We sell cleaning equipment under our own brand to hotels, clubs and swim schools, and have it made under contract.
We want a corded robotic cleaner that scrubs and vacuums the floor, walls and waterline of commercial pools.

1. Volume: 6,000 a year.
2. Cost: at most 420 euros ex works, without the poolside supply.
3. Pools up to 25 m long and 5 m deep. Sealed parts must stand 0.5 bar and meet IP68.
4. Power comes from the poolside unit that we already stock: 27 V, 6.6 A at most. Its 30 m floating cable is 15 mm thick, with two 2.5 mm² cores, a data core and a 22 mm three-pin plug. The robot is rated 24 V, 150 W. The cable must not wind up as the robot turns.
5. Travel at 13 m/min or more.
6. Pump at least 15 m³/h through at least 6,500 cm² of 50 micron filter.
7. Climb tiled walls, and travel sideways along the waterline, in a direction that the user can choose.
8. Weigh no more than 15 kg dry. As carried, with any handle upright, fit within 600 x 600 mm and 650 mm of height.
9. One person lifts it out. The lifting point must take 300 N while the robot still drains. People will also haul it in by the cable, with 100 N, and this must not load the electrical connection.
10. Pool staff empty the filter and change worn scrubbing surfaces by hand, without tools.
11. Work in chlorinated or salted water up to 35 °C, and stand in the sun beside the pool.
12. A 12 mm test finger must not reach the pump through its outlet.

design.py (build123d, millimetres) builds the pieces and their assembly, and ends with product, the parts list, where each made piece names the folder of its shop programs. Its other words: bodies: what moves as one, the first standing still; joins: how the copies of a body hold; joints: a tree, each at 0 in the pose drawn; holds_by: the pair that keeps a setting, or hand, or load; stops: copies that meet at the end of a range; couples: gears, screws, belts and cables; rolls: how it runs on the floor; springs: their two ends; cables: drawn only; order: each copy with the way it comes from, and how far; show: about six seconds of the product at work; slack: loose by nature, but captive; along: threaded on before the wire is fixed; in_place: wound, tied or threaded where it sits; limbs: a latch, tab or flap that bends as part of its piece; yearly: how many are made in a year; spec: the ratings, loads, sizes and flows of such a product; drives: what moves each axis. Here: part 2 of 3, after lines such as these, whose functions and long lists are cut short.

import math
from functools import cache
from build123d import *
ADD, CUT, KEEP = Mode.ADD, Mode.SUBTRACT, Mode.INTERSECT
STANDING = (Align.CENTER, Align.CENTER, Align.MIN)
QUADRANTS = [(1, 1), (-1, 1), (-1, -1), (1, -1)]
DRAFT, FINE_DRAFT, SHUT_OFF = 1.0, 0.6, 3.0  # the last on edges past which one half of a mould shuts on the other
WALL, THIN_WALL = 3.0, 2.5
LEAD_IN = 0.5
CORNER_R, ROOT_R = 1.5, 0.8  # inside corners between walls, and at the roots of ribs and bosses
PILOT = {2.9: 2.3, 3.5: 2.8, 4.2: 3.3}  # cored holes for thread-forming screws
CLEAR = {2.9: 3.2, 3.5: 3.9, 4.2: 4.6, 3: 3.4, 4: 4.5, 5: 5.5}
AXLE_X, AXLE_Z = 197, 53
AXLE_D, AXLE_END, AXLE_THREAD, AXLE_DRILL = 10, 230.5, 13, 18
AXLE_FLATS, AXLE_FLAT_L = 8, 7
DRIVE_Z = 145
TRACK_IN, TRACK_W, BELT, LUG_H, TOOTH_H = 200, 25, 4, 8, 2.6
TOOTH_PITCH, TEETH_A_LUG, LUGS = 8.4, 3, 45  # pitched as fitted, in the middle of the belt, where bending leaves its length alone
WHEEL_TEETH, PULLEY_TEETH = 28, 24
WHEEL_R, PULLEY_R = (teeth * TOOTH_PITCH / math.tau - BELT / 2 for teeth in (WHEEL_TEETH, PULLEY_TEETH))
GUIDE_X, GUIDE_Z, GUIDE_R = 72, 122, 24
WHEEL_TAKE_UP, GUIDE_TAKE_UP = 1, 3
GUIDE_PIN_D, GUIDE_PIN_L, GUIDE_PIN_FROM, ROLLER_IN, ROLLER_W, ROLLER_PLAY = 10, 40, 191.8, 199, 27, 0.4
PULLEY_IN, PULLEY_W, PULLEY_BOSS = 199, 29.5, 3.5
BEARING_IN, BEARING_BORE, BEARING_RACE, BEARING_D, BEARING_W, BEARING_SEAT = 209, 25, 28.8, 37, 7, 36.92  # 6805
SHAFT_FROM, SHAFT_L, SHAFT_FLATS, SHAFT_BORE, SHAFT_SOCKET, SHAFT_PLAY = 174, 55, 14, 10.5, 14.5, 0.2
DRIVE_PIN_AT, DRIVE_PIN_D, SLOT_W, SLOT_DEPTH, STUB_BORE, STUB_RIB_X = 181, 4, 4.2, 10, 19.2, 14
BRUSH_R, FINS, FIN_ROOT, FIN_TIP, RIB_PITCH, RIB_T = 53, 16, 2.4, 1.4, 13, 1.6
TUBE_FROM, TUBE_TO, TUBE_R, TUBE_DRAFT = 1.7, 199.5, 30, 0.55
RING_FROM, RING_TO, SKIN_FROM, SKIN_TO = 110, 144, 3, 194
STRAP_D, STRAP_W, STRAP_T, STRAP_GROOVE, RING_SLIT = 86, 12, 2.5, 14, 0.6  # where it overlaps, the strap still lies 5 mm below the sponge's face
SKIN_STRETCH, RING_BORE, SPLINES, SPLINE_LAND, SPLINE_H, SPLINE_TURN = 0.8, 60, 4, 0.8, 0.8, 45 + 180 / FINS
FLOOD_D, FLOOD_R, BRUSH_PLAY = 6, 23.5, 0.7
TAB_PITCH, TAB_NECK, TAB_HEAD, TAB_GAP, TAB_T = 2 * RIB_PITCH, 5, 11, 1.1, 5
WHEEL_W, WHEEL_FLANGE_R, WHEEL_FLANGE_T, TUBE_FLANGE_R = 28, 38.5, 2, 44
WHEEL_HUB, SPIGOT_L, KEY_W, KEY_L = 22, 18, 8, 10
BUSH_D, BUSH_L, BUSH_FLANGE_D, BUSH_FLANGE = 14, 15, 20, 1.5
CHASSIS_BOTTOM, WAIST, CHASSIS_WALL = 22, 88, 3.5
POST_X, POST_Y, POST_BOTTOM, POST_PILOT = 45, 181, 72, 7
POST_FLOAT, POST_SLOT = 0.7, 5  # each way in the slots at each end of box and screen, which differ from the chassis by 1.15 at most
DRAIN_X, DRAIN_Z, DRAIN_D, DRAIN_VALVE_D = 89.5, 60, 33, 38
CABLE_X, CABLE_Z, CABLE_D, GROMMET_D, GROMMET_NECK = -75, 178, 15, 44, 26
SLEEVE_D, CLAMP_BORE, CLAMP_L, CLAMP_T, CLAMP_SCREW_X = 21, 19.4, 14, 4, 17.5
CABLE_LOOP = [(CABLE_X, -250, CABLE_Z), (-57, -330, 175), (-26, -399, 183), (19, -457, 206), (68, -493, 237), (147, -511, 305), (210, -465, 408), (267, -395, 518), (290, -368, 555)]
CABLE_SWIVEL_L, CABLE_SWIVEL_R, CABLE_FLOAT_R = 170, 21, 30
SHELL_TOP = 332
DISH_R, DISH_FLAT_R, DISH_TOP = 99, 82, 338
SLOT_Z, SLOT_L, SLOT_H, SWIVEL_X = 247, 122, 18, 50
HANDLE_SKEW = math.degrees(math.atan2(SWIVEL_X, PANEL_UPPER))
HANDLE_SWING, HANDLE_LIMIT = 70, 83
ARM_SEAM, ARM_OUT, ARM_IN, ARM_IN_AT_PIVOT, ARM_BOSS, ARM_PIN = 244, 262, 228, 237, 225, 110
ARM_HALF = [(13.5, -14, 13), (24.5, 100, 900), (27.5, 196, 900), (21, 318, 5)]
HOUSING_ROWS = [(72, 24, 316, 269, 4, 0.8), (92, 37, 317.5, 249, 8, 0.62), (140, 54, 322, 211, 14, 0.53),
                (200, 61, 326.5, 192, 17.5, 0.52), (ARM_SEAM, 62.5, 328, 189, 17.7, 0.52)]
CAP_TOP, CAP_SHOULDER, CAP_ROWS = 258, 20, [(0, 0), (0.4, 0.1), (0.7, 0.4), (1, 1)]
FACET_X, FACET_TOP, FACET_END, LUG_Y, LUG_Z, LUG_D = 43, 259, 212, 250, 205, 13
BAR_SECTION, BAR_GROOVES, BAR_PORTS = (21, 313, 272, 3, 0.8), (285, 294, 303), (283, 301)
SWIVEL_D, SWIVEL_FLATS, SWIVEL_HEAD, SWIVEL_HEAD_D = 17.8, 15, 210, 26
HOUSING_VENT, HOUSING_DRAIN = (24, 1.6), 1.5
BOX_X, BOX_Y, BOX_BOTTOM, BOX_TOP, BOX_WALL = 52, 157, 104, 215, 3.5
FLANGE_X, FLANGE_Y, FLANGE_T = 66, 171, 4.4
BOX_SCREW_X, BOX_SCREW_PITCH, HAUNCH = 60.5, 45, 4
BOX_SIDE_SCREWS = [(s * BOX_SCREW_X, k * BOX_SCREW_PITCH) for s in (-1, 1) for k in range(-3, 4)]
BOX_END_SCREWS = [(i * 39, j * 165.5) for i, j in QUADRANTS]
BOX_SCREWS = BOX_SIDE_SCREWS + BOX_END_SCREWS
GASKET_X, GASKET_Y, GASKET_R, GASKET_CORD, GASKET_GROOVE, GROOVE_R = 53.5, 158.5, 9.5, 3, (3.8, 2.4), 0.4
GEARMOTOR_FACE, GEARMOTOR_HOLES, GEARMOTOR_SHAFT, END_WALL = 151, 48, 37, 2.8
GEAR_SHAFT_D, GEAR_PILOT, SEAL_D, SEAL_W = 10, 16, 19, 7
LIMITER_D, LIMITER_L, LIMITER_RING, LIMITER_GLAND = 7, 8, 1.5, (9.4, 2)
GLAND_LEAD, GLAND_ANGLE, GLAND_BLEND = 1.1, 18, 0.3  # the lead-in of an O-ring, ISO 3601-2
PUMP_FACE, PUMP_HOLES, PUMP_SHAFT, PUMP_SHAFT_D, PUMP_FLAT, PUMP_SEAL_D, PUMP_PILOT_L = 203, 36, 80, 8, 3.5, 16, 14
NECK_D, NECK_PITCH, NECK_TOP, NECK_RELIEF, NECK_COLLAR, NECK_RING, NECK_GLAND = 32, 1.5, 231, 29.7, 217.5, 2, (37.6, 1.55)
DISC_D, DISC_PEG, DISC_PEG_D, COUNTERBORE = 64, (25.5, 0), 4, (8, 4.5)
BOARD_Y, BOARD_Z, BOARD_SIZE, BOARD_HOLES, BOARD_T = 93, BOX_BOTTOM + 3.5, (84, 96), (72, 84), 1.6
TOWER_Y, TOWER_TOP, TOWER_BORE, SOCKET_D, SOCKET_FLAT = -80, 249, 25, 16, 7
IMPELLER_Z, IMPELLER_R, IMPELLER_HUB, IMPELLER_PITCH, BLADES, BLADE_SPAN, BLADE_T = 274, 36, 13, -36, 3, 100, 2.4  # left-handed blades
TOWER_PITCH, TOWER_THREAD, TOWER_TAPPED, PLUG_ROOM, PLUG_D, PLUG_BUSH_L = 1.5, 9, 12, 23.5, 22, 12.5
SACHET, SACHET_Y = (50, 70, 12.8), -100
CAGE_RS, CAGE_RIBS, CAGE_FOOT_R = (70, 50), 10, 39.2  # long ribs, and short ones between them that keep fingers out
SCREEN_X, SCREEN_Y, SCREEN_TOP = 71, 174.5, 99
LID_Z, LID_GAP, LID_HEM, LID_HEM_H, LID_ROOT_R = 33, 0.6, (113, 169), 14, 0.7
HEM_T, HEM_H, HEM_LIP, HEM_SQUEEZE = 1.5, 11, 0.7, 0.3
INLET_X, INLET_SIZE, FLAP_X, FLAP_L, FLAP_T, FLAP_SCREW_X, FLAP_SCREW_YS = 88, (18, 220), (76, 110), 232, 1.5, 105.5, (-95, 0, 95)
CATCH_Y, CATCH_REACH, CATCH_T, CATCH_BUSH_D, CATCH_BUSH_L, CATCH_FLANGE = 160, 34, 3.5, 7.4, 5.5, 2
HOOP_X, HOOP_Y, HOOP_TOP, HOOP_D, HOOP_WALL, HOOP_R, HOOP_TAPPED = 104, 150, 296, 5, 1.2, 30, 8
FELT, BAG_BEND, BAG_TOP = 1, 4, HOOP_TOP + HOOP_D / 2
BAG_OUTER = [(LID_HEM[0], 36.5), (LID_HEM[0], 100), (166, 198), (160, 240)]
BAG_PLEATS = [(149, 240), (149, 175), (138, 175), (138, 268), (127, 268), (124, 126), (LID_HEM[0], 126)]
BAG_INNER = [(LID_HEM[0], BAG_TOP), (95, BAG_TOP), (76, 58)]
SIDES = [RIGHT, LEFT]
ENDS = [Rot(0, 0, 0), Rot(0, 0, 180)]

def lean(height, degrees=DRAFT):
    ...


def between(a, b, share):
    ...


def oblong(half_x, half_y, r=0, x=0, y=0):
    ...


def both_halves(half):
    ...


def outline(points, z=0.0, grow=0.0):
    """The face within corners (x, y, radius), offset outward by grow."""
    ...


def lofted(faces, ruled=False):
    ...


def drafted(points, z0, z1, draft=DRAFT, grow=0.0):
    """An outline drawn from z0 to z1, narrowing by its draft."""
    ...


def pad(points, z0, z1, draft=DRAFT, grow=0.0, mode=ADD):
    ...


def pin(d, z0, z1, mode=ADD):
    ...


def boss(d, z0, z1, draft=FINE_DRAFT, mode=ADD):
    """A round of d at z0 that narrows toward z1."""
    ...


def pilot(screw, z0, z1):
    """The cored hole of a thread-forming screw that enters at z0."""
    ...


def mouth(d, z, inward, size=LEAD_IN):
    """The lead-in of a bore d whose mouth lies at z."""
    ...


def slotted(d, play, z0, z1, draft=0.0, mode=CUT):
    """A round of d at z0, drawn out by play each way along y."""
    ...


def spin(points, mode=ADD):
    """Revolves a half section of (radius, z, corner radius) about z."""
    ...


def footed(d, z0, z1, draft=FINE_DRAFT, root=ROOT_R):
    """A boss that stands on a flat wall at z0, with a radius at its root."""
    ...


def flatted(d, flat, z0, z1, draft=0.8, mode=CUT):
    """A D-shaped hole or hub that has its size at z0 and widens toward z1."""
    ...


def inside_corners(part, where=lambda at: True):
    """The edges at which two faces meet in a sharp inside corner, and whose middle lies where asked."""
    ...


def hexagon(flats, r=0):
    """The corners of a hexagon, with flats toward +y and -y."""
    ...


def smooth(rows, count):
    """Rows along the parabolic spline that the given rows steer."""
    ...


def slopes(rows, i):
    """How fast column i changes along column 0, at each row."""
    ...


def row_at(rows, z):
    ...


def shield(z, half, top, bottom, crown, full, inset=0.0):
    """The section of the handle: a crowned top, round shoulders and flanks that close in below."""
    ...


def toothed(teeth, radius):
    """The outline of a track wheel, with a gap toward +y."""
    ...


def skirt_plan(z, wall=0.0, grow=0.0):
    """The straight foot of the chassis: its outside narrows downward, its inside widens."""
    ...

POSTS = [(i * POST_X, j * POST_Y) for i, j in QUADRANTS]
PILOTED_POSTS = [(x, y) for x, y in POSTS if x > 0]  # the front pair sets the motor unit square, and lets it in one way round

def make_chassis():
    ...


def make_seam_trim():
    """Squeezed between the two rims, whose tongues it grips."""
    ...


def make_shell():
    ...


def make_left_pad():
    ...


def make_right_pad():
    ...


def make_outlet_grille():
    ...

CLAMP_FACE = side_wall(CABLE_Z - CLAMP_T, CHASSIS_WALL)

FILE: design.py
# ---------------------------------------------------------------- handle

def housing_rows(wall=0.0):
    rows = smooth(HOUSING_ROWS, 10)
    if not wall:
        return rows
    inset = [(z, half - wall * math.hypot(1, a), top - wall, bottom + wall * math.hypot(1, b), crown, full)
             for (z, half, top, bottom, crown, full), a, b in zip(rows, slopes(rows, 1), slopes(rows, 3))]
    return [row_at(inset, rows[0][0] + wall), *inset[1:-1], (ARM_SEAM + 1, *inset[-1][1:])]


@cache
def housing_body(wall=0.0):
    facet = [(FACET_X, 150), (90, 150), (90, FACET_TOP + 27), (FACET_X, FACET_TOP, 4)]
    with BuildPart() as facets:
        for side in (-1, 1):
            pad([(side * x, *rest) for x, *rest in facet], FACET_END + wall, 60, -FINE_DRAFT, wall)
        fillet(facets.edges().group_by(Axis.Z)[-1], 3 + wall)
    with BuildPart() as housing:
        loft([shield(*row) for row in housing_rows(wall)])
        add(facets.part, mode=CUT)
    return housing.part


def arm_notch():
    """Where the arm enters the float housing, which floods and drains through the gap behind it."""
    return drafted(both_halves([(25.4, 150), (27.2, 196), (26.7, 215)]), ARM_IN - HOUSING_DRAIN, ARM_SEAM + 2, -SHUT_OFF)


def housing_vent():
    """The seam stands open at the crown, and lets the air out."""
    return drafted(oblong(HOUSING_VENT[0] / 2, 8, y=HOUSING_ROWS[-1][2]), ARM_SEAM, ARM_SEAM - HOUSING_VENT[1], 3)


FACET_SEAT = FACET_X - lean(FACET_END - LUG_Z - 3.3, FINE_DRAFT)
LUG_SCREWS = [Pos(s * FACET_SEAT, LUG_Y, LUG_Z) * Rot(0, s * 90, 0) for s in (-1, 1)]


@cache
def make_float_housing():
    nose = HOUSING_ROWS[0][0]
    with BuildPart() as housing:
        add(housing_body())
        add(housing_body(THIN_WALL), mode=CUT)
        fillet(inside_corners(housing.part), THIN_WALL / 2)
        extrude(shield(nose - 1, *BAR_SECTION, inset=-0.2), 9, dir=(0, 0, 1), mode=CUT)
        add(arm_notch(), mode=CUT)
        add(housing_vent(), mode=CUT)
        with Locations(*LUG_SCREWS):
            pin(CLEAR[3.5], -4, 1, CUT)
    return housing.part


@cache
def make_handle_float():  # lies round the grip bar
    start, end = 122, LUG_Z - 6
    with BuildPart() as foam:
        add(housing_body(THIN_WALL + 0.3))
        pad(oblong(80, 80, y=BAR_SECTION[2]), end, start, mode=KEEP)
        pad(oblong(BAR_SECTION[0] + 0.3, 40, 3, y=BAR_SECTION[2] + 39.8), end, start, -FINE_DRAFT, mode=CUT)
    return foam.part


@cache
def make_grip_bar():
    half, top, bottom = BAR_SECTION[:3]
    with BuildPart() as bar:
        with BuildSketch(Plane.XY.offset(-ARM_IN)):
            add(shield(0, *BAR_SECTION))
            add(shield(0, *BAR_SECTION, inset=3.4), mode=CUT)
            with Locations((0, (top + bottom) / 2)):
                Rectangle(2, top - bottom - 4)
            with Locations(*[(0, y) for y in BAR_PORTS]):  # screw ports
                Circle(4.2)
                Circle(PILOT[4.2] / 2, mode=CUT)
            with Locations(*[(s * (half + 1.8 - 1.2 * (y == BAR_GROOVES[0])), y) for s in (-1, 1) for y in BAR_GROOVES]):
                Circle(3, mode=CUT)
        extrude(amount=2 * ARM_IN)
    return bar.part


@cache
def inner_arm_body(wall=0.0):
    ramp = [(-30, 200), (-30, ARM_IN_AT_PIVOT + 1.5 + wall), (150, ARM_IN + wall), (150, 200)]
    with BuildPart() as arm:
        pad(both_halves(ARM_HALF), ARM_SEAM + bool(wall), ARM_IN + wall, 2, -wall)
        extrude(Plane.YZ * outline(ramp), 40, both=True, mode=CUT)
    return arm.part


def swivel_tip(play=0.0):
    """The end of the swivel that lies in the arm. Its two flats hold it while the pivot screw is driven."""
    with BuildPart() as tip:
        boss(SWIVEL_D + play - 2 * lean(ARM_BOSS - SWIVEL_HEAD), ARM_BOSS, ARM_SEAM - WALL, DRAFT)
        pad(oblong((SWIVEL_FLATS + play) / 2, SWIVEL_D), ARM_BOSS, ARM_SEAM - WALL, mode=KEEP)
    return tip.part


@cache
def make_inner_arm():
    floor, bore = ARM_SEAM - WALL, SWIVEL_D + 0.1 - 2 * lean(ARM_BOSS - SWIVEL_HEAD)
    with BuildPart() as arm:
        add(inner_arm_body())
        add(inner_arm_body(THIN_WALL), mode=CUT)
        fillet(inside_corners(arm.part), THIN_WALL / 2)
        with Locations((0, ARM_PIN)):  # socket and ribs
            boss(10.4, ARM_IN + 3, ARM_SEAM, 1.5)
        with Locations((0, 165), (0, 215)):
            pad(oblong(25, 0.9), ARM_IN + 1, ARM_SEAM - 2, FINE_DRAFT)
        fillet(inside_corners(arm.part), ROOT_R)
        spin([(0, ARM_BOSS), (12.6, ARM_BOSS, 2.5), (13, ARM_IN_AT_PIVOT + 1), (10.8, ARM_IN_AT_PIVOT + 1), (10.6, ARM_SEAM), (0, ARM_SEAM)])
        fillet(inside_corners(arm.part), ROOT_R)
        add(swivel_tip(0.1), mode=CUT)
        mouth(bore, ARM_BOSS, 1)
        pin(CLEAR[4.2], floor, ARM_SEAM, CUT)
        with Locations((0, ARM_PIN)):
            boss(6.1, ARM_SEAM, ARM_IN + 5, DRAFT, CUT)
        with Locations(*[(0, y) for y in BAR_PORTS]):
            pin(CLEAR[4.2], ARM_IN, ARM_IN + WALL, CUT)
        with Locations(*[(s * 11, y) for s in (-1, 1) for y in (BAR_PORTS[0] - 3, BAR_PORTS[1] + 3)]):  # they flood and drain the bar
            pin(FLOOD_D, ARM_IN, ARM_IN + WALL, CUT)
    return arm.part


@cache
def cap_body(wall=0.0, start=None):
    """The domed cap of the float housing; with start, it runs on straight to there."""
    _, half, top, bottom, crown, full = HOUSING_ROWS[-1]
    rows = [(between(ARM_SEAM, CAP_TOP - wall, rise), wall + CAP_SHOULDER * inset) for rise, inset in CAP_ROWS]
    faces = [shield(z, half - inset, top - inset, bottom + inset, crown * (1 - inset / half), full) for z, inset in rows]
    with BuildPart() as cap:
        loft(faces)
        if start:
            extrude(faces[0], ARM_SEAM - start, dir=(0, 0, -1))
    return cap.part


@cache
def outer_arm_body(wall=0.0):
    with BuildPart() as arm:
        pad(both_halves(ARM_HALF), ARM_SEAM, ARM_OUT - wall, 5, -wall)
        fillet(arm.faces().sort_by(Axis.Z)[-1].edges(), 3 - wall * 0.8)
        add(cap_body(wall))
    return arm.part


LUG_X = FACET_X - THIN_WALL - 0.3 - LUG_D / 2
ARM_SCREW_SEAT = ARM_OUT - 5


@cache
def make_outer_arm():
    with BuildPart() as lugs:  # for the float housing's screws
        with Locations((-LUG_X, LUG_Y), (LUG_X, LUG_Y)):
            boss(LUG_D, LUG_Z - 6, ARM_OUT, -FINE_DRAFT)
            boss(6.2, LUG_Z - 6, ARM_SEAM + 9, mode=CUT)
        add(cap_body(THIN_WALL / 2, LUG_Z - 7), mode=KEEP)
    with BuildPart() as arm:
        add(outer_arm_body())
        add(outer_arm_body(THIN_WALL), mode=CUT)
        boss(14.5, ARM_OUT - 1, ARM_SCREW_SEAT - THIN_WALL)
        boss(9.5, ARM_SCREW_SEAT - 1, ARM_SEAM)
        pin(CLEAR[4.2], ARM_SEAM, ARM_OUT, CUT)
        boss(10, ARM_OUT, ARM_SCREW_SEAT, 4, CUT)
        with Locations((0, ARM_PIN)):  # locates the inner arm
            boss(8.5, ARM_OUT - 1, ARM_SEAM)
            boss(5.9, ARM_SEAM, ARM_SEAM - 6)
            boss(3.4, ARM_SEAM - 6, ARM_OUT - THIN_WALL, mode=CUT)
        add(lugs.part)
        with Locations(*LUG_SCREWS):
            pin(PILOT[3.5], -LUG_D - 4, 0, CUT)
    return arm.part


@cache
def make_arm_swivel():
    r, tip, shank = SWIVEL_D / 2, ARM_SEAM - WALL - SWIVEL_HEAD, ARM_BOSS - SWIVEL_HEAD
    with BuildPart() as swivel:
        pin(SWIVEL_HEAD_D, -WALL, 0)
        boss(SWIVEL_D, 0, shank, DRAFT)
        add(Pos(0, 0, -SWIVEL_HEAD) * swivel_tip())
        boss(2 * (SWIVEL_FLATS / 2 - 0.7 + tip + WALL), -WALL, tip, 45, KEEP)
        spin([(0, -WALL), (r - 2.8, -WALL), (r - 3.4, tip - THIN_WALL), (3.8, tip - THIN_WALL), (3.6, tip - 16), (0, tip - 16)], CUT)
        pilot(4.2, tip, tip - 16)
    return swivel.part


# ---------------------------------------------------------------- tracks and their wheels

BACK_BEND_R = GUIDE_R + LUG_H + BELT - GUIDE_TAKE_UP
TRACK_WHEELS = [(0, DRIVE_Z, PULLEY_R - WHEEL_TAKE_UP), (-GUIDE_X, GUIDE_Z, -BACK_BEND_R), (-AXLE_X, AXLE_Z, WHEEL_R - WHEEL_TAKE_UP),
                (AXLE_X, AXLE_Z, WHEEL_R - WHEEL_TAKE_UP), (GUIDE_X, GUIDE_Z, -BACK_BEND_R)]


@cache
def track_wraps():
    """For each wheel: the track's heading onto it, the angle that it wraps, and the straight run that follows."""
    runs = []
    for a, b in zip(TRACK_WHEELS, TRACK_WHEELS[1:] + TRACK_WHEELS[:1]):
        apart = math.dist(a[:2], b[:2])
        runs.append((math.atan2(b[1] - a[1], b[0] - a[0]) - math.asin((b[2] - a[2]) / apart), math.sqrt(apart ** 2 - (b[2] - a[2]) ** 2)))
    hands = [math.copysign(1, wheel[2]) for wheel in TRACK_WHEELS]
    return [(runs[k - 1][0], hand * (hand * (runs[k][0] - runs[k - 1][0]) % math.tau), runs[k][1]) for k, hand in enumerate(hands)]


def on_wheel(k, heading, out=0.0):
    x, y, r = TRACK_WHEELS[k]
    return Vector(x + (r + out) * math.sin(heading), y - (r + out) * math.cos(heading))


def track_edge(out):
    edges, wraps = [], track_wraps()
    for k, (heading, wrap, _) in enumerate(wraps):
        edges.append(Edge.make_three_point_arc(*[on_wheel(k, heading + wrap * share, out) for share in (0, 0.5, 1)]))
        edges.append(Edge.make_line(on_wheel(k, heading + wrap, out), on_wheel((k + 1) % len(wraps), heading + wrap, out)))
    return Face(Wire(edges))


@cache
def track_teeth():
    """Each tooth's place (+y points outward), and for each wheel the angle that brings a gap under a tooth."""
    wraps, radii = track_wraps(), [r + BELT / 2 for _, _, r in TRACK_WHEELS]
    pitch = sum(wrap * r + run for (_, wrap, run), r in zip(wraps, radii)) / (LUGS * TEETH_A_LUG)
    places, phases, s = [], [], wraps[0][1] * radii[0] / 2 % pitch
    for k, ((heading, wrap, run), r) in enumerate(zip(wraps, radii)):
        phases.append(math.degrees(heading + (s + round((wrap * r / 2 - s) / pitch) * pitch) / r) + 180)
        while s < wrap * r + run:
            way, beyond = heading + min(s, wrap * r) / r, max(s - wrap * r, 0)
            places.append(Location(on_wheel(k, way) + Vector(math.cos(way), math.sin(way)) * beyond, (0, 0, math.degrees(way) + 180)))
            s += pitch
        s -= wrap * r + run
    return places, phases


@cache
def make_track():  # it is moulded as a round ring, and drawn as it runs
    places = track_teeth()[0]
    with BuildPart() as track:
        with BuildSketch():
            add(track_edge(BELT))
            add(track_edge(0), mode=CUT)
            with Locations(*places):
                Polygon(*both_halves([(1.2, -TOOTH_H), (2.3, 0.5)]), align=None)
            with Locations(*places[::TEETH_A_LUG]):
                Polygon(*both_halves([(3.3, BELT - 0.5), (2.4, BELT + LUG_H)]), align=None)
        extrude(amount=TRACK_W)
    return track.part


PULLEY_SEAT = BEARING_IN - PULLEY_IN
PULLEY_SOCKET = PULLEY_SEAT + BEARING_W + 1.5


@cache
def make_drive_pulley():
    """It runs on its own bearing under the middle of the track, so that the drive shaft passes nothing but torque."""
    web, top = PULLEY_W - WALL, PULLEY_W + PULLEY_BOSS
    with BuildPart() as pulley:
        pad(toothed(PULLEY_TEETH, PULLEY_R), web, 0, FINE_DRAFT, 0.15)
        pin(2 * PULLEY_R + 7, web, PULLEY_W)
        boss(2 * PULLEY_R - 10, 0, web, DRAFT, CUT)
        boss(BEARING_D + 5, PULLEY_SEAT, web, -FINE_DRAFT)
        with PolarLocations(PULLEY_R - 7, 6):
            pad(oblong(3, 1.1), web, PULLEY_SEAT + 1, FINE_DRAFT)
        pin(BEARING_SEAT, PULLEY_SEAT, PULLEY_SEAT + BEARING_W, CUT)  # 6805 bearing
        mouth(BEARING_SEAT, PULLEY_SEAT, 1)
        boss(BEARING_D - 2, PULLEY_SEAT + BEARING_W, web, mode=CUT)
        boss(SHAFT_FLATS + 8, PULLEY_SOCKET, web, -DRAFT)
        boss(SHAFT_FLATS + 7, PULLEY_W, top, 30)  # the side panel stops it here
        pad(hexagon(SHAFT_FLATS + SHAFT_PLAY), top - THIN_WALL, PULLEY_SOCKET, -FINE_DRAFT, mode=CUT)
        pad(hexagon(SHAFT_FLATS + SHAFT_PLAY), PULLEY_SOCKET, PULLEY_SOCKET + LEAD_IN + 0.2, 45, LEAD_IN + 0.15, CUT)
    return pulley.part


@cache
def make_drive_shaft():
    """A length of hexagon bar that floats between the gearmotor's cross pin and the pulley's socket."""
    corner, end = SHAFT_FLATS / math.sqrt(3) + 0.1, SHAFT_FLATS / 2 - 0.2
    with BuildPart() as shaft:
        pad(hexagon(SHAFT_FLATS), 0, SHAFT_L, 0)
        spin([(0, 0), (end, 0), (corner, corner - end), (corner, SHAFT_L - corner + end), (end, SHAFT_L), (0, SHAFT_L)], KEEP)
        pin(SHAFT_BORE, 0, SHAFT_SOCKET, CUT)
        mouth(SHAFT_BORE, 0, 1)
        pad(oblong(SLOT_W / 2, SHAFT_FLATS), 0, SLOT_DEPTH, 0, mode=CUT)
    return shaft.part


@cache
def make_guide_roller():  # runs on a stainless pin
    middle = ROLLER_W / 2
    with BuildPart() as roller:
        for end in (0, ROLLER_W):
            boss(2 * GUIDE_R, middle, end, DRAFT)
            boss(2 * GUIDE_R - 6.4, middle, end, -DRAFT, CUT)
            boss(GUIDE_PIN_D + 6.5, middle, end)
            with PolarLocations((GUIDE_R + GUIDE_PIN_D / 2) / 2, 6):
                pad(oblong((GUIDE_R - GUIDE_PIN_D / 2) / 2 - 2, 0.9), middle, between(middle, end, 0.8), FINE_DRAFT)
        pin(2 * GUIDE_R - 2, middle - THIN_WALL / 2, middle + THIN_WALL / 2)
        fillet(inside_corners(roller.part), ROOT_R)
        boss(GUIDE_PIN_D + 0.2, middle, 0, -FINE_DRAFT, CUT)
        boss(GUIDE_PIN_D + 0.2, middle, ROLLER_W, -FINE_DRAFT, CUT)
        mouth(GUIDE_PIN_D + 0.45, 0, 1)
    return roller.part


# ---------------------------------------------------------------- brushes

def tube_radius(out):
    return TUBE_R + lean(out - TUBE_FROM, TUBE_DRAFT)


@cache
def make_end_wheel():
    outer = tube_radius(TUBE_TO)
    spigot = 2 * (outer - THIN_WALL) + 0.05
    with BuildPart() as wheel:
        pin(2 * WHEEL_FLANGE_R, WHEEL_W - WHEEL_FLANGE_T, WHEEL_W)
        pad(toothed(WHEEL_TEETH, WHEEL_R), WHEEL_W - WHEEL_FLANGE_T, 0, FINE_DRAFT, 0.15)
        boss(2 * WHEEL_R - 10, WHEEL_W, WALL, 1.2, CUT)
        boss(BUSH_FLANGE_D + 0.8, WALL, WHEEL_HUB, DRAFT)
        with PolarLocations(WHEEL_R / 2 + 2.5, 7):
            pad(oblong(WHEEL_R / 2 - 7.2, 0.9), WALL, WHEEL_HUB - 6, FINE_DRAFT)
        boss(spigot, 0, -SPIGOT_L, TUBE_DRAFT)  # spigot and keys in the brush tube
        with PolarLocations(outer - 1.8, 4):
            pad(oblong(1.6, KEY_W / 2), 0, -KEY_L, SHUT_OFF)
        boss(spigot - 2 * THIN_WALL, -SPIGOT_L, 0, mode=CUT)
        boss(BUSH_D, WHEEL_HUB, 0, DRAFT, CUT)
        mouth(BUSH_D, WHEEL_HUB, -1)
        with PolarLocations(FLOOD_R, 7, 180 / 7):  # they flood and drain the tube
            pin(FLOOD_D, 0, WALL, CUT)
    return wheel.part


def key_slots():
    length = TUBE_TO - TUBE_FROM
    slot = drafted(oblong(4, KEY_W / 2 + 0.1, x=tube_radius(TUBE_TO)), length, length - KEY_L - 0.5, SHUT_OFF)
    return [Rot(0, 0, turn) * slot for turn in range(0, 360, 90)]


def splines(start, end, inset=0.0):
    """The ribs of a brush tube between two places along it, which drive the skins and bite into the ring."""
    ends = []
    for out in (start, end):
        r, foot = tube_radius(out) - inset, SPLINE_LAND / 2 + SPLINE_H + 0.5
        ends.append(outline([(r - 0.5, -foot), (r + SPLINE_H, -SPLINE_LAND / 2), (r + SPLINE_H, SPLINE_LAND / 2), (r - 0.5, foot)], out - start, lean(out - TUBE_FROM, 0.17)))
    return [at * lofted(ends, ruled=True) for at in PolarLocations(0, SPLINES, SPLINE_TURN)]


@cache
def make_brush_tube():
    length = TUBE_TO - TUBE_FROM
    with BuildPart() as tube:
        boss(2 * TUBE_R, 0, length, -TUBE_DRAFT)
        add(splines(TUBE_FROM, TUBE_TO))
        pin(2 * TUBE_FLANGE_R, length - WALL, length)  # keeps the track off the brush
        boss(2 * (tube_radius(TUBE_TO) - THIN_WALL), length, THIN_WALL, TUBE_DRAFT, CUT)
        boss(BUSH_FLANGE_D, 0, BUSH_L + 2, DRAFT)
        boss(BUSH_D, 0, BUSH_L + 2, DRAFT, CUT)
        mouth(BUSH_D, 0, 1)
        add(key_slots(), mode=CUT)
        with PolarLocations(FLOOD_R, 4, 45):
            pin(FLOOD_D, 0, THIN_WALL, CUT)
    return tube.part


@cache
def make_axle_bush():  # its flange is shut in by the side rail or by the next bush
    bore, r = AXLE_D / 2 + 0.1, BUSH_D / 2 + 0.03
    with BuildPart() as bush:
        spin([(bore, -BUSH_L / 2), (bore + lean(BUSH_L / 2), -BUSH_L), (r - lean(BUSH_L) - 0.3, -BUSH_L), (r - lean(BUSH_L - 1), 1 - BUSH_L), (r, 0),
              (BUSH_FLANGE_D / 2, 0), (BUSH_FLANGE_D / 2, BUSH_FLANGE), (bore + LEAD_IN, BUSH_FLANGE), (bore + lean(BUSH_L / 2), BUSH_FLANGE - LEAD_IN)])
    return bush.part


@cache
def make_axle():
    with BuildPart() as axle:
        pin(AXLE_D, -AXLE_END, AXLE_END)
        chamfer(axle.edges().filter_by(GeomType.CIRCLE), LEAD_IN)
        for end in (-1, 1):
            pin(5, end * AXLE_END, end * (AXLE_END - AXLE_THREAD), CUT)  # M5
            pin(4.2, end * AXLE_END, end * (AXLE_END - AXLE_DRILL), CUT)
            with GridLocations(0, AXLE_FLATS + 2, 1, 2):
                pad(oblong(AXLE_D / 2, 1), end * AXLE_END, end * (AXLE_END - AXLE_FLAT_L), 0, mode=CUT)
    return axle.part


def skin_bore(start, end):
    return Solid.make_cone(tube_radius(start) - SKIN_STRETCH, tube_radius(end) - SKIN_STRETCH, end - start)


def skin_joint(start, end):
    """The gap between the two edges of a skin. T-shaped tabs on one button into the other, so that it is changed in place."""
    length = end - start
    tabs = round(length / TAB_PITCH)
    tab = [(-2, -TAB_NECK / 2), (0.4, -TAB_NECK / 2), (0.4, -TAB_HEAD / 2), (2.6, -TAB_HEAD / 2)]
    edge = [(y, length * (k + 0.5) / tabs + z) for k in range(tabs) for y, z in tab + [(y, -z) for y, z in reversed(tab)]]
    side = [(-9, -5), (-2, -5), *edge, (-2, length + 5), (-9, length + 5)]
    gap = Plane.YZ * (outline(side, TUBE_R - TAB_T, TAB_GAP / 2) - outline(side, TUBE_R - TAB_T, -TAB_GAP / 2))
    return (Solid.extrude(gap, (3 * TAB_T, 0, 0)) & drafted(oblong(BRUSH_R, 5), 0, length, 0)) - skin_bore(start, end)


def brush_skin(start, end):
    """A mat of scrubbing fins, each stayed by a row of gussets, wrapped round its tube. It is moulded flat, and drawn as it lies."""
    length, bore = end - start, tube_radius(start) - SKIN_STRETCH
    ribs = round(length / RIB_PITCH)
    star = [(r * math.cos(math.pi * (k + 1) / FINS), r * math.sin(math.pi * (k + 1) / FINS)) for k, r in enumerate([BRUSH_R - 1.5, BRUSH_R - 12] * FINS)]
    star[-1] = (0, 0)  # none at the joint
    with BuildPart() as skin:
        boss(2 * (bore + THIN_WALL), 0, length, -TUBE_DRAFT)
        with PolarLocations(0, FINS, 180 / FINS):
            pad([(bore + 1, -FIN_ROOT / 2), (BRUSH_R, -FIN_TIP / 2), (BRUSH_R, FIN_TIP / 2), (bore + 1, FIN_ROOT / 2)], 0, length, 0)
        with Locations(*[(0, 0, length * (k + 0.5) / ribs) for k in range(ribs)]):
            pad(star, -RIB_T / 2, RIB_T / 2, 0)
        pad([(0, 0), (bore + TAB_T, -lean(bore + TAB_T, 180 / FINS)), (bore + TAB_T, lean(bore + TAB_T, 180 / FINS))], 0, length, 0)
        add(skin_bore(start, end), mode=CUT)
        add(splines(start, end, SKIN_STRETCH), mode=CUT)
        add(skin_joint(start, end), mode=CUT)
    return skin.part


@cache
def make_long_brush():
    return brush_skin(SKIN_FROM, RING_FROM)

@cache
def make_short_brush():
    return brush_skin(RING_TO, SKIN_TO)


@cache
def make_grip_ring():
    """It is slit, so that it is changed in place. A strap in its groove closes it round the tube."""
    width, floor = RING_TO - RING_FROM, STRAP_D / 2 + 0.3  # the strap squeezes it
    low, high = (width - STRAP_GROOVE) / 2, (width + STRAP_GROOVE) / 2
    with BuildPart() as ring:
        spin([(RING_BORE / 2, 0), (BRUSH_R, 0), (BRUSH_R, low), (floor, low), (floor, high), (BRUSH_R, high), (BRUSH_R, width), (RING_BORE / 2, width)])
        pad(oblong(BRUSH_R / 2, RING_SLIT / 2, x=BRUSH_R), -1, width + 1, 0, mode=CUT)
    return ring.part


# ---------------------------------------------------------------- motor unit

BOARD_SCREWS = [(i * BOARD_HOLES[0] / 2, BOARD_Y + j * BOARD_HOLES[1] / 2) for i, j in QUADRANTS]
PUMP_SCREWS = [(i * PUMP_HOLES / 2, j * PUMP_HOLES / 2) for i, j in QUADRANTS]
GEARMOTOR_SCREWS = [(i * GEARMOTOR_HOLES / 2, DRIVE_Z + j * GEARMOTOR_HOLES / 2) for i, j in QUADRANTS]
LIMITER_HEAD, CEILING = GEARMOTOR_FACE + LIMITER_L, BOX_TOP - BOX_WALL
GLAND_FLOOR = LIMITER_HEAD - GLAND_LEAD - LIMITER_GLAND[1]


@cache
def box_end_holes():
    gland, lip = LIMITER_GLAND[0] / 2, LIMITER_GLAND[0] / 2 + lean(GLAND_LEAD, GLAND_ANGLE)
    with BuildPart() as seat:  # O-ring 7 x 1.5, squeezed a fifth; the mouth is wider than the free ring
        spin([(0, GLAND_FLOOR), (gland, GLAND_FLOOR), (gland, LIMITER_HEAD - GLAND_LEAD, 1), (lip, LIMITER_HEAD, GLAND_BLEND),
              (lip + 0.5, LIMITER_HEAD), (lip + 0.5, LIMITER_HEAD + 1), (0, LIMITER_HEAD + 1)])
    with BuildPart() as holes:
        with Locations(*SIDES):
            with Locations((0, DRIVE_Z)):
                pin(GEAR_PILOT + 0.1, GEARMOTOR_FACE - 1, BOX_Y)
                pin(SEAL_D, BOX_Y, BOX_Y + 2 * SEAL_W)
            with Locations(*GEARMOTOR_SCREWS):
                pin(LIMITER_D + 0.1, GEARMOTOR_FACE - 1, LIMITER_HEAD)
                add(seat.part)
    return holes.part


@cache
def make_motor_box():
    flange, gasket = BOX_BOTTOM + FLANGE_T, oblong(GASKET_X, GASKET_Y, GASKET_R)
    with BuildPart() as room:
        pad(oblong(BOX_X - BOX_WALL, BOX_Y - END_WALL, 5), BOX_BOTTOM, CEILING, FINE_DRAFT)
        fillet(room.edges().group_by(Axis.Z)[-1], CORNER_R)
    with BuildPart() as box:
        pad(oblong(BOX_X, BOX_Y, 8), BOX_BOTTOM, BOX_TOP, FINE_DRAFT)
        fillet(box.edges().group_by(Axis.Z)[-1], CORNER_R + END_WALL)
        pad(oblong(FLANGE_X, FLANGE_Y, 12), BOX_BOTTOM, flange, 3)
        with Locations(*[(i * POST_X, j * (POST_Y - 5)) for i, j in QUADRANTS]):
            pad(oblong(6.5, 11.5, 6), BOX_BOTTOM, flange, 3)
        # a haunch over the gasket's groove, and a rib from each screw up the wall
        pad(oblong(BOX_X, BOX_Y, 8), flange, flange + HAUNCH + 1, 45, HAUNCH)
        with Locations(*[(math.copysign(BOX_X + 2, x), y) for x, y in BOX_SIDE_SCREWS]):
            pad(oblong(4.6, 1.5), flange, BOX_TOP - 15, FINE_DRAFT)
        with Locations(*[(x, math.copysign(BOX_Y + 2.2, y)) for x, y in BOX_END_SCREWS]):
            pad(oblong(1.3, 4.4), flange, DRIVE_Z + 25, FINE_DRAFT)
        fillet(inside_corners(box.part), ROOT_R)
        add(room.part, mode=CUT)
        with Locations(*SIDES):  # square seats for the gearmotors' screws
            pad(oblong(32, (177.5 - flange) / 2, y=(177.5 + flange) / 2), BOX_Y - 2, BOX_Y, 0)
            with Locations(*GEARMOTOR_SCREWS):
                footed(14, BOX_Y, LIMITER_HEAD, 3)
            with Locations((0, DRIVE_Z)):
                footed(SEAL_D + 7, BOX_Y, BOX_Y + 2 * SEAL_W, root=CORNER_R)
                mouth(SEAL_D, BOX_Y + 2 * SEAL_W, -1)
        add(box_end_holes(), mode=CUT)
        add(drafted(gasket, BOX_BOTTOM, BOX_BOTTOM + GASKET_GROOVE[1], 2, GASKET_GROOVE[0] / 2)
            - drafted(gasket, BOX_BOTTOM, BOX_BOTTOM + GASKET_GROOVE[1], -2, -GASKET_GROOVE[0] / 2), mode=CUT)
        fillet(inside_corners(box.part, lambda at: abs(at.Z - BOX_BOTTOM - GASKET_GROOVE[1]) < 0.01), GROOVE_R)
        with Locations(*BOX_SCREWS):
            footed(8, flange, flange + 9)
            pilot(3.5, BOX_BOTTOM, flange + 9)
        with Locations(*POSTS):
            slotted(POST_SLOT, POST_FLOAT - (POST_SLOT - CLEAR[4.2]) / 2, BOX_BOTTOM, flange, FINE_DRAFT)
        with Locations(*PILOTED_POSTS):
            slotted(POST_PILOT + 0.1, POST_FLOAT, BOX_BOTTOM, BOX_BOTTOM + 2.2, 3)
        boss(2 * CAGE_FOOT_R - 0.3, BOX_TOP, BOX_TOP + 5, 8)  # centres the ribs of the impeller tube
        boss(2 * CAGE_FOOT_R - 5.7, BOX_TOP, BOX_TOP + 5, -DRAFT, CUT)
        fillet(inside_corners(box.part, lambda at: at.Z > CEILING), ROOT_R)
        # the pump flange's neck, its O-ring 32 x 2 and the peg that clocks it
        footed(NECK_D + 7, BOX_TOP, NECK_COLLAR, 3)
        pin(NECK_D + 0.2, CEILING, NECK_COLLAR, CUT)
        boss(NECK_GLAND[0], CEILING, CEILING + NECK_GLAND[1], 2, CUT)
        with Locations(DISC_PEG):
            boss(DISC_PEG_D - 0.1, CEILING, CEILING - 3, 3)
        with Locations((0, TOWER_Y)):  # cable socket, threaded M25x1.5
            footed(TOWER_BORE + 6, BOX_TOP, TOWER_TOP, root=CORNER_R)
            pin(TOWER_BORE, TOWER_TOP - TOWER_TAPPED, TOWER_TOP, CUT)
            boss(PLUG_ROOM, TOWER_TOP - TOWER_TAPPED, BOX_TOP, DRAFT, CUT)
            flatted(SOCKET_D + 0.2, SOCKET_FLAT + 0.1, CEILING, BOX_TOP)
    return box.part


DISC_T, NECK_L = CEILING - PUMP_FACE, NECK_TOP - PUMP_FACE
NECK_LAND, NECK_THREAD = BOX_TOP - PUMP_FACE - 0.5, NECK_COLLAR - PUMP_FACE


@cache
def make_pump_flange():
    """Carries the pump motor and, in the same bore as its pilot, its seals. Its neck stands in the pumped water and cools the motor."""
    r, relief = NECK_D / 2, NECK_RELIEF / 2
    with BuildPart() as flange:
        spin([(0, 0), (DISC_D / 2, 0), (DISC_D / 2, DISC_T - LEAD_IN), (DISC_D / 2 - LEAD_IN, DISC_T), (r, DISC_T), (r, NECK_LAND), (relief, NECK_LAND),
              (relief, NECK_THREAD), (r, NECK_THREAD), (r, NECK_L - 1), (r - 1, NECK_L), (0, NECK_L)])  # M32x1.5
        pin(PUMP_SEAL_D, 0, NECK_L, CUT)
        mouth(PUMP_SEAL_D, 0, 1)
        mouth(PUMP_SEAL_D, NECK_L, -1)
        with Locations(*PUMP_SCREWS):
            pin(CLEAR[4], 0, DISC_T, CUT)
            pin(COUNTERBORE[0], DISC_T - COUNTERBORE[1], DISC_T, CUT)
        with Locations(DISC_PEG):
            pin(DISC_PEG_D, 0, DISC_T, CUT)
    return flange.part


@cache
def make_motor_plate():
    """A wedge that sets a gearmotor square to the drafted end wall."""
    half = 30
    thick = BOX_Y - END_WALL - lean(DRIVE_Z - BOX_BOTTOM, FINE_DRAFT) - GEARMOTOR_FACE
    with BuildPart() as plate:
        pad(oblong(half, half, 5), 0, thick + 1, 2)
        split(bisect_by=Plane(Pos(0, 0, thick) * Rot(-FINE_DRAFT, 0, 0)), keep=Keep.BOTTOM)
        pin(GEAR_PILOT + 0.1, 0, thick + 1, CUT)
        with GridLocations(GEARMOTOR_HOLES, GEARMOTOR_HOLES, 2, 2):
            pin(LIMITER_D + 0.1, 0, thick + 1, CUT)
        pad(oblong(3, 3, 1, y=half), 0, thick + 1, 0, mode=CUT)  # marks the thin edge
    return plate.part


@cache
def make_box_lid():
    """Its tall rim stiffens it between the screws. The ribs run out at both ends, so that they hold no air."""
    stand = BOARD_Z - BOX_BOTTOM
    with BuildPart() as lid:
        pad(oblong(FLANGE_X, FLANGE_Y, 12), 0, -BOX_WALL, 3)
        add(drafted(oblong(BOX_X - BOX_WALL - 0.3, BOX_Y - END_WALL - 0.3, 5), 0, 9, 3) - drafted(oblong(BOX_X - 6.6, BOX_Y - 5.9, 3), 0, 9, -DRAFT))
        pocket = oblong(SACHET[0] / 2, SACHET[1] / 2, 2, y=SACHET_Y)
        add(drafted(pocket, 0, 9, grow=2.2) - drafted(pocket, 0, 9, -DRAFT))
        with GridLocations(0, BOX_SCREW_PITCH / 2, 1, 15):
            pad(oblong(GASKET_X + 1.5, 1.3), -BOX_WALL, -BOX_WALL - 9)
        with Locations(*BOARD_SCREWS):
            boss(6.5, 0, stand)
            boss(6.5, -BOX_WALL, -BOX_WALL - 4)
            pilot(2.9, stand, -5.2)
        with Locations(*BOX_SCREWS):
            pin(CLEAR[3.5], -BOX_WALL, 0, CUT)
    return lid.part


@cache
def make_box_gasket():
    with BuildPart() as gasket:
        path = outline(oblong(GASKET_X, GASKET_Y, GASKET_R)).outer_wire()
        with BuildSketch(Plane(path @ 0, z_dir=path % 0)):
            Circle(GASKET_CORD / 2)
        sweep(path=path)
    return gasket.part


def blade_section(angle, inner, outer, low, high):
    """A cut through a blade, in the plane through the axis at that angle."""
    return Rot(0, 0, angle) * (Plane.XZ * outline([(inner, low), (outer, low), (outer, high), (inner, high)]))


IMPELLER_TOP, IMPELLER_DEPTH = PUMP_FACE + PUMP_SHAFT + WALL - IMPELLER_Z, 9
BLADE_REACH = [0.93, 0.99, 1, 1, 1, 1, 0.995, 0.95, 0.8]
BLADE_FULLNESS = [0.4, 0.75, 0.95, 1, 1, 0.95, 0.8, 0.6, 0.4]
BLADE_ANGLES = [BLADE_SPAN * (k / (len(BLADE_REACH) - 1) - 0.5) for k in range(len(BLADE_REACH))]


@cache
def make_impeller():
    rises = [IMPELLER_PITCH * a / 360 for a in BLADE_ANGLES]
    blade = lofted([blade_section(a, IMPELLER_HUB - 1.5, (IMPELLER_R - 0.1) * k, z - full * BLADE_T / 2, z + full * BLADE_T / 2)
                    for a, k, z, full in zip(BLADE_ANGLES, BLADE_REACH, rises, BLADE_FULLNESS)])
    with BuildPart() as impeller:
        boss(2 * IMPELLER_HUB, -IMPELLER_DEPTH, IMPELLER_TOP)
        with PolarLocations(0, BLADES):
            add(blade)
        boss(2 * (IMPELLER_HUB - THIN_WALL), -IMPELLER_DEPTH, IMPELLER_TOP - WALL, 1.2, CUT)
        boss(PUMP_SHAFT_D + 5.6, IMPELLER_TOP - WALL, -6, 1.2)
        flatted(PUMP_SHAFT_D + 0.04, PUMP_FLAT + 0.02, IMPELLER_TOP - WALL, -6)
        pin(CLEAR[4], 0, IMPELLER_TOP, CUT)
    return impeller.part


@cache
def make_plug_bush():
    with BuildPart() as bush:
        pin(PLUG_ROOM, 0, PLUG_BUSH_L)
        pin(CABLE_D, 0, PLUG_BUSH_L, CUT)
    return bush.part


@cache
def make_guard_screen():
    low = POST_BOTTOM - THIN_WALL
    with BuildPart() as screen:
        pad(oblong(SCREEN_X, SCREEN_Y, 8), low, SCREEN_TOP, FINE_DRAFT)
        with Locations(*[(i * POST_X, j * (POST_Y - 3)) for i, j in QUADRANTS]):
            pad(oblong(7, 9, 5), low, POST_BOTTOM, 2)
        pad(oblong(SCREEN_X - 2, SCREEN_Y - 2, 6), SCREEN_TOP, POST_BOTTOM, FINE_DRAFT, mode=CUT)
        with Locations(*POSTS):
            slotted(POST_SLOT, POST_FLOAT - (POST_SLOT - CLEAR[4.2]) / 2, low, POST_BOTTOM)
        with GridLocations(18, 14, 7, 23):
            pad(oblong(7, 5), low, POST_BOTTOM, 0, mode=CUT)
    return screen.part


@cache
def make_control_board():
    with BuildPart() as board:
        with BuildSketch():
            RectangleRounded(*BOARD_SIZE, 3)
            with GridLocations(*BOARD_HOLES, 2, 2):
                Circle(1.6, mode=CUT)
        extrude(amount=BOARD_T)
    return board.part


# ---------------------------------------------------------------- bottom lid and filter bag

FLAP_SCREWS = [(s * FLAP_SCREW_X, y) for s in (1, -1) for y in FLAP_SCREW_YS]
HOOP_FEET = [(i * HOOP_X, j * HOOP_Y) for i, j in QUADRANTS]


@cache
def make_bottom_lid():
    top = LID_Z + WALL
    inlet = oblong(INLET_SIZE[0] / 2, INLET_SIZE[1] / 2, 3)
    with BuildPart() as lid:
        extrude(skirt_plan(LID_Z, CHASSIS_WALL, -LID_GAP), WALL, dir=(0, 0, 1))
        add(drafted(oblong(*LID_HEM, 1), top, top + LID_HEM_H, FINE_DRAFT, 0.1) - drafted(oblong(*LID_HEM, 3), top, top + LID_HEM_H, -FINE_DRAFT, -2.3))
        with GridLocations(0, 60, 1, 5):
            pad(oblong(72, 1), top, top + 9)
        with GridLocations(90, 0, 2, 1):
            pad(oblong(1, LID_HEM[1] - 1), top, top + 9)
        with Locations((-INLET_X, 0), (INLET_X, 0)):
            pad(inlet, LID_Z, CHASSIS_BOTTOM - 2, grow=THIN_WALL)
        fillet(inside_corners(lid.part, lambda at: at.Z < top - 1), THIN_WALL / 2)
        with Locations(*FLAP_SCREWS):
            boss(7.5, LID_Z, LID_Z - 8)
        with Locations(*HOOP_FEET):
            boss(HOOP_D + 5.5, top, top + 20)
        with Locations((0, -CATCH_Y), (0, CATCH_Y)):
            boss(9, top, top + 13)
        fillet(inside_corners(lid.part), LID_ROOT_R)
        with Locations((-INLET_X, 0), (INLET_X, 0)):
            pad(inlet, top, CHASSIS_BOTTOM - 2, -DRAFT, mode=CUT)
        with Locations(*FLAP_SCREWS):
            pilot(3.5, top, LID_Z - 6)
        with Locations(*HOOP_FEET):
            boss(HOOP_D + 0.2, top, top + 20, -FINE_DRAFT, CUT)
            mouth(HOOP_D + 0.6, top + 20, -1)
            pin(CLEAR[3], LID_Z, top, CUT)
        with Locations((0, -CATCH_Y), (0, CATCH_Y)):
            pilot(4.2, LID_Z, top + 11)
    return lid.part


@cache
def make_inlet_flap():
    with BuildPart() as flap:
        with BuildSketch():
            with Locations((sum(FLAP_X) / 2, 0)):
                RectangleRounded(FLAP_X[1] - FLAP_X[0], FLAP_L, 3)
            with Locations(*[(FLAP_SCREW_X, y) for y in FLAP_SCREW_YS]):
                Circle(CLEAR[3.5] / 2, mode=CUT)
        extrude(amount=FLAP_T)
    return flap.part


@cache
def make_flap_strip():
    with BuildPart() as strip:
        pad(oblong(4.5, FLAP_L / 2, 2), WALL, 0, 3)
        with Locations(*[(0, y) for y in FLAP_SCREW_YS]):
            pin(CLEAR[3.5], 0, WALL, CUT)
    return strip.part


@cache
def make_lid_catch():
    with BuildPart() as catch:
        pad([(8, -22, 7), (8, CATCH_REACH - 0.5, 6), (-8, CATCH_REACH - 0.5, 6), (-8, -22, 7)], 0, -CATCH_T, 3)
        for y in (-14, 14):
            pad(oblong(1.4, 7, 1, y=y), -CATCH_T, -CATCH_T - 8, 2)
        pin(CATCH_BUSH_D + 0.3, -CATCH_T, 0, CUT)
    return catch.part


@cache
def make_catch_bush():
    """The pivot of a catch. Its length sets the squeeze of the friction washer."""
    with BuildPart() as bush:
        pin(13, -CATCH_FLANGE, 0)
        boss(CATCH_BUSH_D, 0, CATCH_BUSH_L, DRAFT)
        boss(CLEAR[4.2], -CATCH_FLANGE, CATCH_BUSH_L, DRAFT, CUT)
    return bush.part


@cache
def make_bag_hoop():
    height = HOOP_TOP - LID_Z - WALL
    with BuildPart() as hoop:
        with BuildLine(Plane.YZ) as path:
            FilletPolyline((-HOOP_Y, 0), (-HOOP_Y, height), (HOOP_Y, height), (HOOP_Y, 0), radius=HOOP_R)
        with BuildSketch(Plane((0, -HOOP_Y, 0))):
            Circle(HOOP_D / 2)
            Circle(HOOP_D / 2 - HOOP_WALL, mode=CUT)
        sweep(path=path.wire())
        with Locations((0, -HOOP_Y), (0, HOOP_Y)):
            pin(3, 0, HOOP_TAPPED, CUT)  # M3
    return hoop.part


def bag_outline(low):
    """The inside of the band, seen from the side. Two pleated lobes rise before and behind the motor unit; with the gussets they have 7,750 cm2."""
    corners = BAG_OUTER + BAG_PLEATS + BAG_INNER
    spots = [Vector(*corner) for corner in both_halves(corners)]
    hollow = [(b - a).cross(c - b).Z < 0 for a, b, c in zip(spots, spots[1:], spots[2:])]
    return both_halves([(corners[0][0], low)] + [(x, z, BAG_BEND + FELT * h) for (x, z), h in zip(corners[1:], hollow)])


@cache
def make_bag_band():
    """One lobe's cloth, from the hem to the seam under the motor unit."""
    hem = BAG_OUTER[0][1]
    with BuildPart() as band:
        with BuildSketch():
            add(outline(bag_outline(hem + FELT), grow=FELT))
            add(outline(bag_outline(hem - 5)), mode=CUT)
            split(bisect_by=Plane.YZ)
        extrude(amount=LID_HEM[1], both=True)
    return band.part


@cache
def make_bag_gusset():
    """Covers the band's edge, and is overlocked to it edge to edge, so that neither has a seam allowance."""
    corners = BAG_OUTER[1:] + [(BAG_PLEATS[3][0] + 4, BAG_PLEATS[3][1] + 4), *BAG_INNER]
    with BuildPart() as gusset:
        extrude(outline(both_halves([(BAG_OUTER[0][0], BAG_OUTER[0][1] + FELT)] + [(*corner, BAG_BEND) for corner in corners]), grow=FELT), FELT, dir=(0, 0, 1))
    return gusset.part


@cache
def make_hem_seal():
    """The bag's hem: it grips the lid's rim, is pinned down by the chassis' stops, and its lip wipes the chassis so that no water passes the bag by."""
    with BuildPart() as hem:
        extrude(Pos(0, 0, -LID_Z) * skirt_plan(LID_Z, CHASSIS_WALL, HEM_LIP), HEM_T, dir=(0, 0, 1))
        pad(oblong(*LID_HEM, 0.5), 0, HEM_H, 0, FELT - 0.2 + HEM_T)
        pad(oblong(*LID_HEM), 0, HEM_H, 0, FELT - 0.2, CUT)
    return hem.part


# ---------------------------------------------------------------- bought parts

PAN_HEADS = {2.9: (5.5, 2.4), 3.5: (6.6, 2.9), 4.2: (8, 3.5), 3: (5.6, 2.4), 4: (8, 3.1), 5: (9.5, 3.7)}


@cache
def make_screw(d, length):
    head, high = PAN_HEADS[d]
    tip, point = (0.1 * d, 0.8 * d) if d in PILOT else (0.38 * d, 0.12 * d)
    with BuildPart() as screw:
        spin([(0, -length), (tip, -length), (d / 2, point - length), (d / 2, 0), (head / 2, 0), (head / 2, high, high / 2), (0, high)])
        with PolarLocations(0, 2, 0, 180):
            pad(oblong(0.27 * head, 0.06 * head), high / 2, high, 0, mode=CUT)
    return screw.part


@cache
def make_ring(bore, outside, width):
    """A washer, or one ring of a bearing."""
    with BuildPart() as ring:
        pin(outside, 0, width)
        pin(bore, 0, width, CUT)
    return ring.part


@cache
def make_nut(d, flats, hexagon, collar=0):
    """A hexagon nut; a lock nut has a collar round its nylon ring."""
    with BuildPart() as nut:
        with BuildSketch():
            RegularPolygon(flats / 2, 6, major_radius=False)
        extrude(amount=hexagon)
        corner, bevel = flats / math.sqrt(3), flats * (1 / math.sqrt(3) - 0.5) * 0.8
        spin([(0, 0), (flats / 2, 0), (corner + 0.01, bevel), (corner + 0.01, hexagon - bevel), (flats / 2, hexagon), (0, hexagon)], KEEP)
        if collar:
            boss(flats - 0.4, hexagon, hexagon + collar, 15)
        pin(d, 0, hexagon + collar, CUT)
    return nut.part


@cache
def make_cap_screw():
    with BuildPart() as screw:
        spin([(0, -10), (1.55, -10), (2, -9.5), (2, 0), (3.5, 0), (3.5, 3.6), (3.15, 4), (0, 4)])
        pad(hexagon(3), 4, 1.8, 0, mode=CUT)
    return screw.part


@cache
def make_dowel(d, length, bore=0):
    """A dowel pin or, with a bore, a coiled spring pin."""
    with BuildPart() as dowel:
        pin(d, 0, length)
        chamfer(dowel.edges().filter_by(GeomType.CIRCLE), d / 10)
        if bore:
            pin(bore, 0, length, CUT)
    return dowel.part


@cache
def make_o_ring(bore, cord):
    with BuildPart() as ring:
        Torus((bore + cord) / 2, cord / 2)
    return ring.part


@cache
def make_limiter():
    """A headed sleeve that takes a gearmotor screw's whole clamp, so that the plastic takes none."""
    with BuildPart() as sleeve:
        spin([(2.1, 0), (LIMITER_D / 2 - 0.4, 0), (LIMITER_D / 2, 0.8), (LIMITER_D / 2, LIMITER_L), (6, LIMITER_L), (6, LIMITER_L + 1), (2.1, LIMITER_L + 1)])
    return sleeve.part


@cache
def make_shaft_seal(bore, outside):
    shaft, r = bore / 2, outside / 2
    with BuildPart() as seal:
        spin([(shaft + 0.4, 0), (r + 0.1, 0), (r + 0.1, SEAL_W), (r - 1.3, SEAL_W), (r - 1.3, 1.6), (shaft + 1.5, 1.6), (shaft + 1.2, SEAL_W - 1), (shaft - 0.2, SEAL_W - 1), (shaft - 0.2, SEAL_W - 2.5)])
    return seal.part


@cache
def make_gearmotor():
    with BuildPart() as case:
        pad(oblong(30, 30, 5), 0, -8, 0)
        spin([(0, -108), (19, -108, 2), (19, -98), (26, -98, 2), (26, -42), (28, -42, 1), (28, -8), (0, -8)])
        pin(GEAR_PILOT, 0, 5)
        pin(GEAR_SHAFT_D + 0.06, -20, 5, CUT)
        with GridLocations(GEARMOTOR_HOLES, GEARMOTOR_HOLES, 2, 2):
            pin(4, -8, 0, CUT)  # M4
    return case.part


def motor_shaft(d, length):
    pin(d - 0.02, -20, length - LEAD_IN)
    boss(d - 0.02, length - LEAD_IN, length, 45)


@cache
def make_gearmotor_shaft():
    with BuildPart() as shaft:
        motor_shaft(GEAR_SHAFT_D, GEARMOTOR_SHAFT)
        with Locations((0, 0, DRIVE_PIN_AT - GEARMOTOR_FACE)):
            Cylinder(DRIVE_PIN_D / 2, GEAR_SHAFT_D + 1, rotation=(90, 0, 0), mode=CUT)
    return shaft.part


@cache
def make_pump_motor():
    pilot_r = PUMP_SEAL_D / 2 - 0.02
    with BuildPart() as case:
        spin([(0, -93), (14, -93, 2), (16, -88), (38, -88, 4), (38, 0, 2), (pilot_r, 0), (pilot_r, PUMP_PILOT_L), (0, PUMP_PILOT_L)])
        with Locations(*PUMP_SCREWS):
            pin(4, -8, 0, CUT)  # M4
        pin(PUMP_SHAFT_D + 0.06, -20, PUMP_PILOT_L, CUT)
    return case.part


@cache
def make_pump_shaft():
    with BuildPart() as shaft:
        motor_shaft(PUMP_SHAFT_D, PUMP_SHAFT)
        pad(oblong(5, 1, y=PUMP_FLAT + 1), PUMP_SHAFT - 15, PUMP_SHAFT, 0, mode=CUT)
        pin(4, PUMP_SHAFT - 12, PUMP_SHAFT, CUT)  # M4
    return shaft.part


@cache
def make_cable_socket():
    with BuildPart() as socket:
        pin(PLUG_D, 0, 4)
        pin(SOCKET_D, -15, 0)
        pad(oblong(8, 1, y=SOCKET_FLAT + 1), -15, 0, 0, mode=CUT)
        pad([(-5, -3, 1), (5, -3, 1), (0, 6, 1)], 4, -6, 0, mode=CUT)
    return socket.part


@cache
def make_cable_plug():
    with BuildPart() as plug:
        pin(PLUG_D, 0, 10)
        pad([(-5, -3, 1), (5, -3, 1), (0, 6, 1)], 0, -9, 0, -0.1)
    return plug.part


@cache
def make_plug_nut():
    r = TOWER_BORE / 2
    with BuildPart() as nut:
        spin([(CABLE_D / 2 + 0.5, -TOWER_THREAD), (r - 1, -TOWER_THREAD), (r, 1 - TOWER_THREAD), (r, 0.5), (r + 3, 0.5), (r + 3, 3),  # M25x1.5
              (r - 2.5, 3), (r - 2.7, 2.5 - TOWER_THREAD), (CABLE_D / 2 + 0.5, 2.5 - TOWER_THREAD)])
        pad(hexagon(27, 2), 3, 9)
        boss(2 * r - 5, 3, 9, -2, CUT)
    return nut.part


@cache
def make_drain_valve():
    with BuildPart() as valve:
        spin([(0, -8), (1.2, -8), (2.7, -4.6), (2.7, -3.5), (2, -3.5), (2, 0), (DRAIN_VALVE_D / 2, 0), (DRAIN_VALVE_D / 2, 1), (4, 2.5), (0, 2.5)])
    return valve.part


@cache
def make_desiccant():
    with BuildPart() as sachet:
        Box(*SACHET, align=STANDING)
        fillet(sachet.edges(), 4)
    return sachet.part


@cache
def make_swivel_float():  # lets the cable's swivel float with about 0.3 N
    with BuildPart() as collar:
        spin([(CABLE_SWIVEL_R, 45), (CABLE_FLOAT_R, 45, 5), (CABLE_FLOAT_R, 125, 5), (CABLE_SWIVEL_R, 125)])
    return collar.part


@cache
def make_swivel_housing():
    """The gland at its mouth clamps the robot's cable, and its shoulder holds the spindle's collar against the pull."""
    with BuildPart() as housing:
        spin([(0, 25), (CABLE_D / 2, 25), (CABLE_D / 2, 0), (14, 0, 1.5), (14, 20), (CABLE_SWIVEL_R, 26, 6), (CABLE_SWIVEL_R, CABLE_SWIVEL_L - 20, 3), (10.05, CABLE_SWIVEL_L - 20),
              (10.05, CABLE_SWIVEL_L - 30), (14.1, CABLE_SWIVEL_L - 30), (14.1, CABLE_SWIVEL_L - 60), (0, CABLE_SWIVEL_L - 60)])
    return housing.part


@cache
def make_swivel_spindle():
    with BuildPart() as spindle:
        spin([(0, CABLE_SWIVEL_L - 59.9), (14, CABLE_SWIVEL_L - 59.9), (14, CABLE_SWIVEL_L - 30.1), (10, CABLE_SWIVEL_L - 30.1), (10, CABLE_SWIVEL_L - 19.9), (16, CABLE_SWIVEL_L - 19.9), (15, CABLE_SWIVEL_L - 6, 2), (10, CABLE_SWIVEL_L),
              (CABLE_D / 2, CABLE_SWIVEL_L), (CABLE_D / 2, CABLE_SWIVEL_L - 25), (0, CABLE_SWIVEL_L - 25)])
    return spindle.part


# ---------------------------------------------------------------- assembly

HEADING = Rot(0, 0, 90)
FLANKS = [HEADING * side for side in SIDES]


def spot(x, y, z):
    """A place in the robot's own frame."""
    return HEADING * Pos(x, y, z)


def on_sides(x=0.0, y=0.0, out=0.0, turn=0.0):
    """A place in the side frame, on the right and on the left."""
    return [side * Pos(x, y, out) * Rot(0, 0, turn) for side in FLANKS]


def on_brushes(out):
    """Front right, rear right, rear left, front left."""
    phases = track_teeth()[1]
    return [side * Pos(x, AXLE_Z, out) * Rot(0, 0, phases[k]) for side in FLANKS for x, k in ((AXLE_X, 3), (-AXLE_X, 2))]


FLIP = Rot(180, 0, 0)
HANDLE = spot(0, 0, SLOT_Z) * Rot(0, 0, -HANDLE_SKEW) * Rot(0, HANDLE_SWING, 0)
ARMS = [HANDLE * side for side in SIDES]
LID_TOP = LID_Z + WALL
SWIVEL_PLACE = HEADING * Plane(CABLE_LOOP[-1], z_dir=Vector(CABLE_LOOP[-1]) - Vector(CABLE_LOOP[-2])).location
CLAMP = spot(CABLE_X, CLAMP_L / 2 - CLAMP_FACE, CABLE_Z)

if __name__ == "__main__":
    assembly = Compound(children=[
        HEADING * make_chassis(),  # Chassis-1
        HEADING * make_seam_trim(),  # Seam trim-1
        HEADING * make_shell(),  # Shell-1
        *[spot(0, 0, SHELL_TOP) * end * make_left_pad() for end in ENDS],  # Left pad
        *[spot(0, 0, SHELL_TOP) * end * make_right_pad() for end in ENDS],  # Right pad
        spot(0, 0, DISH_TOP) * make_outlet_grille(),  # Outlet grille-1
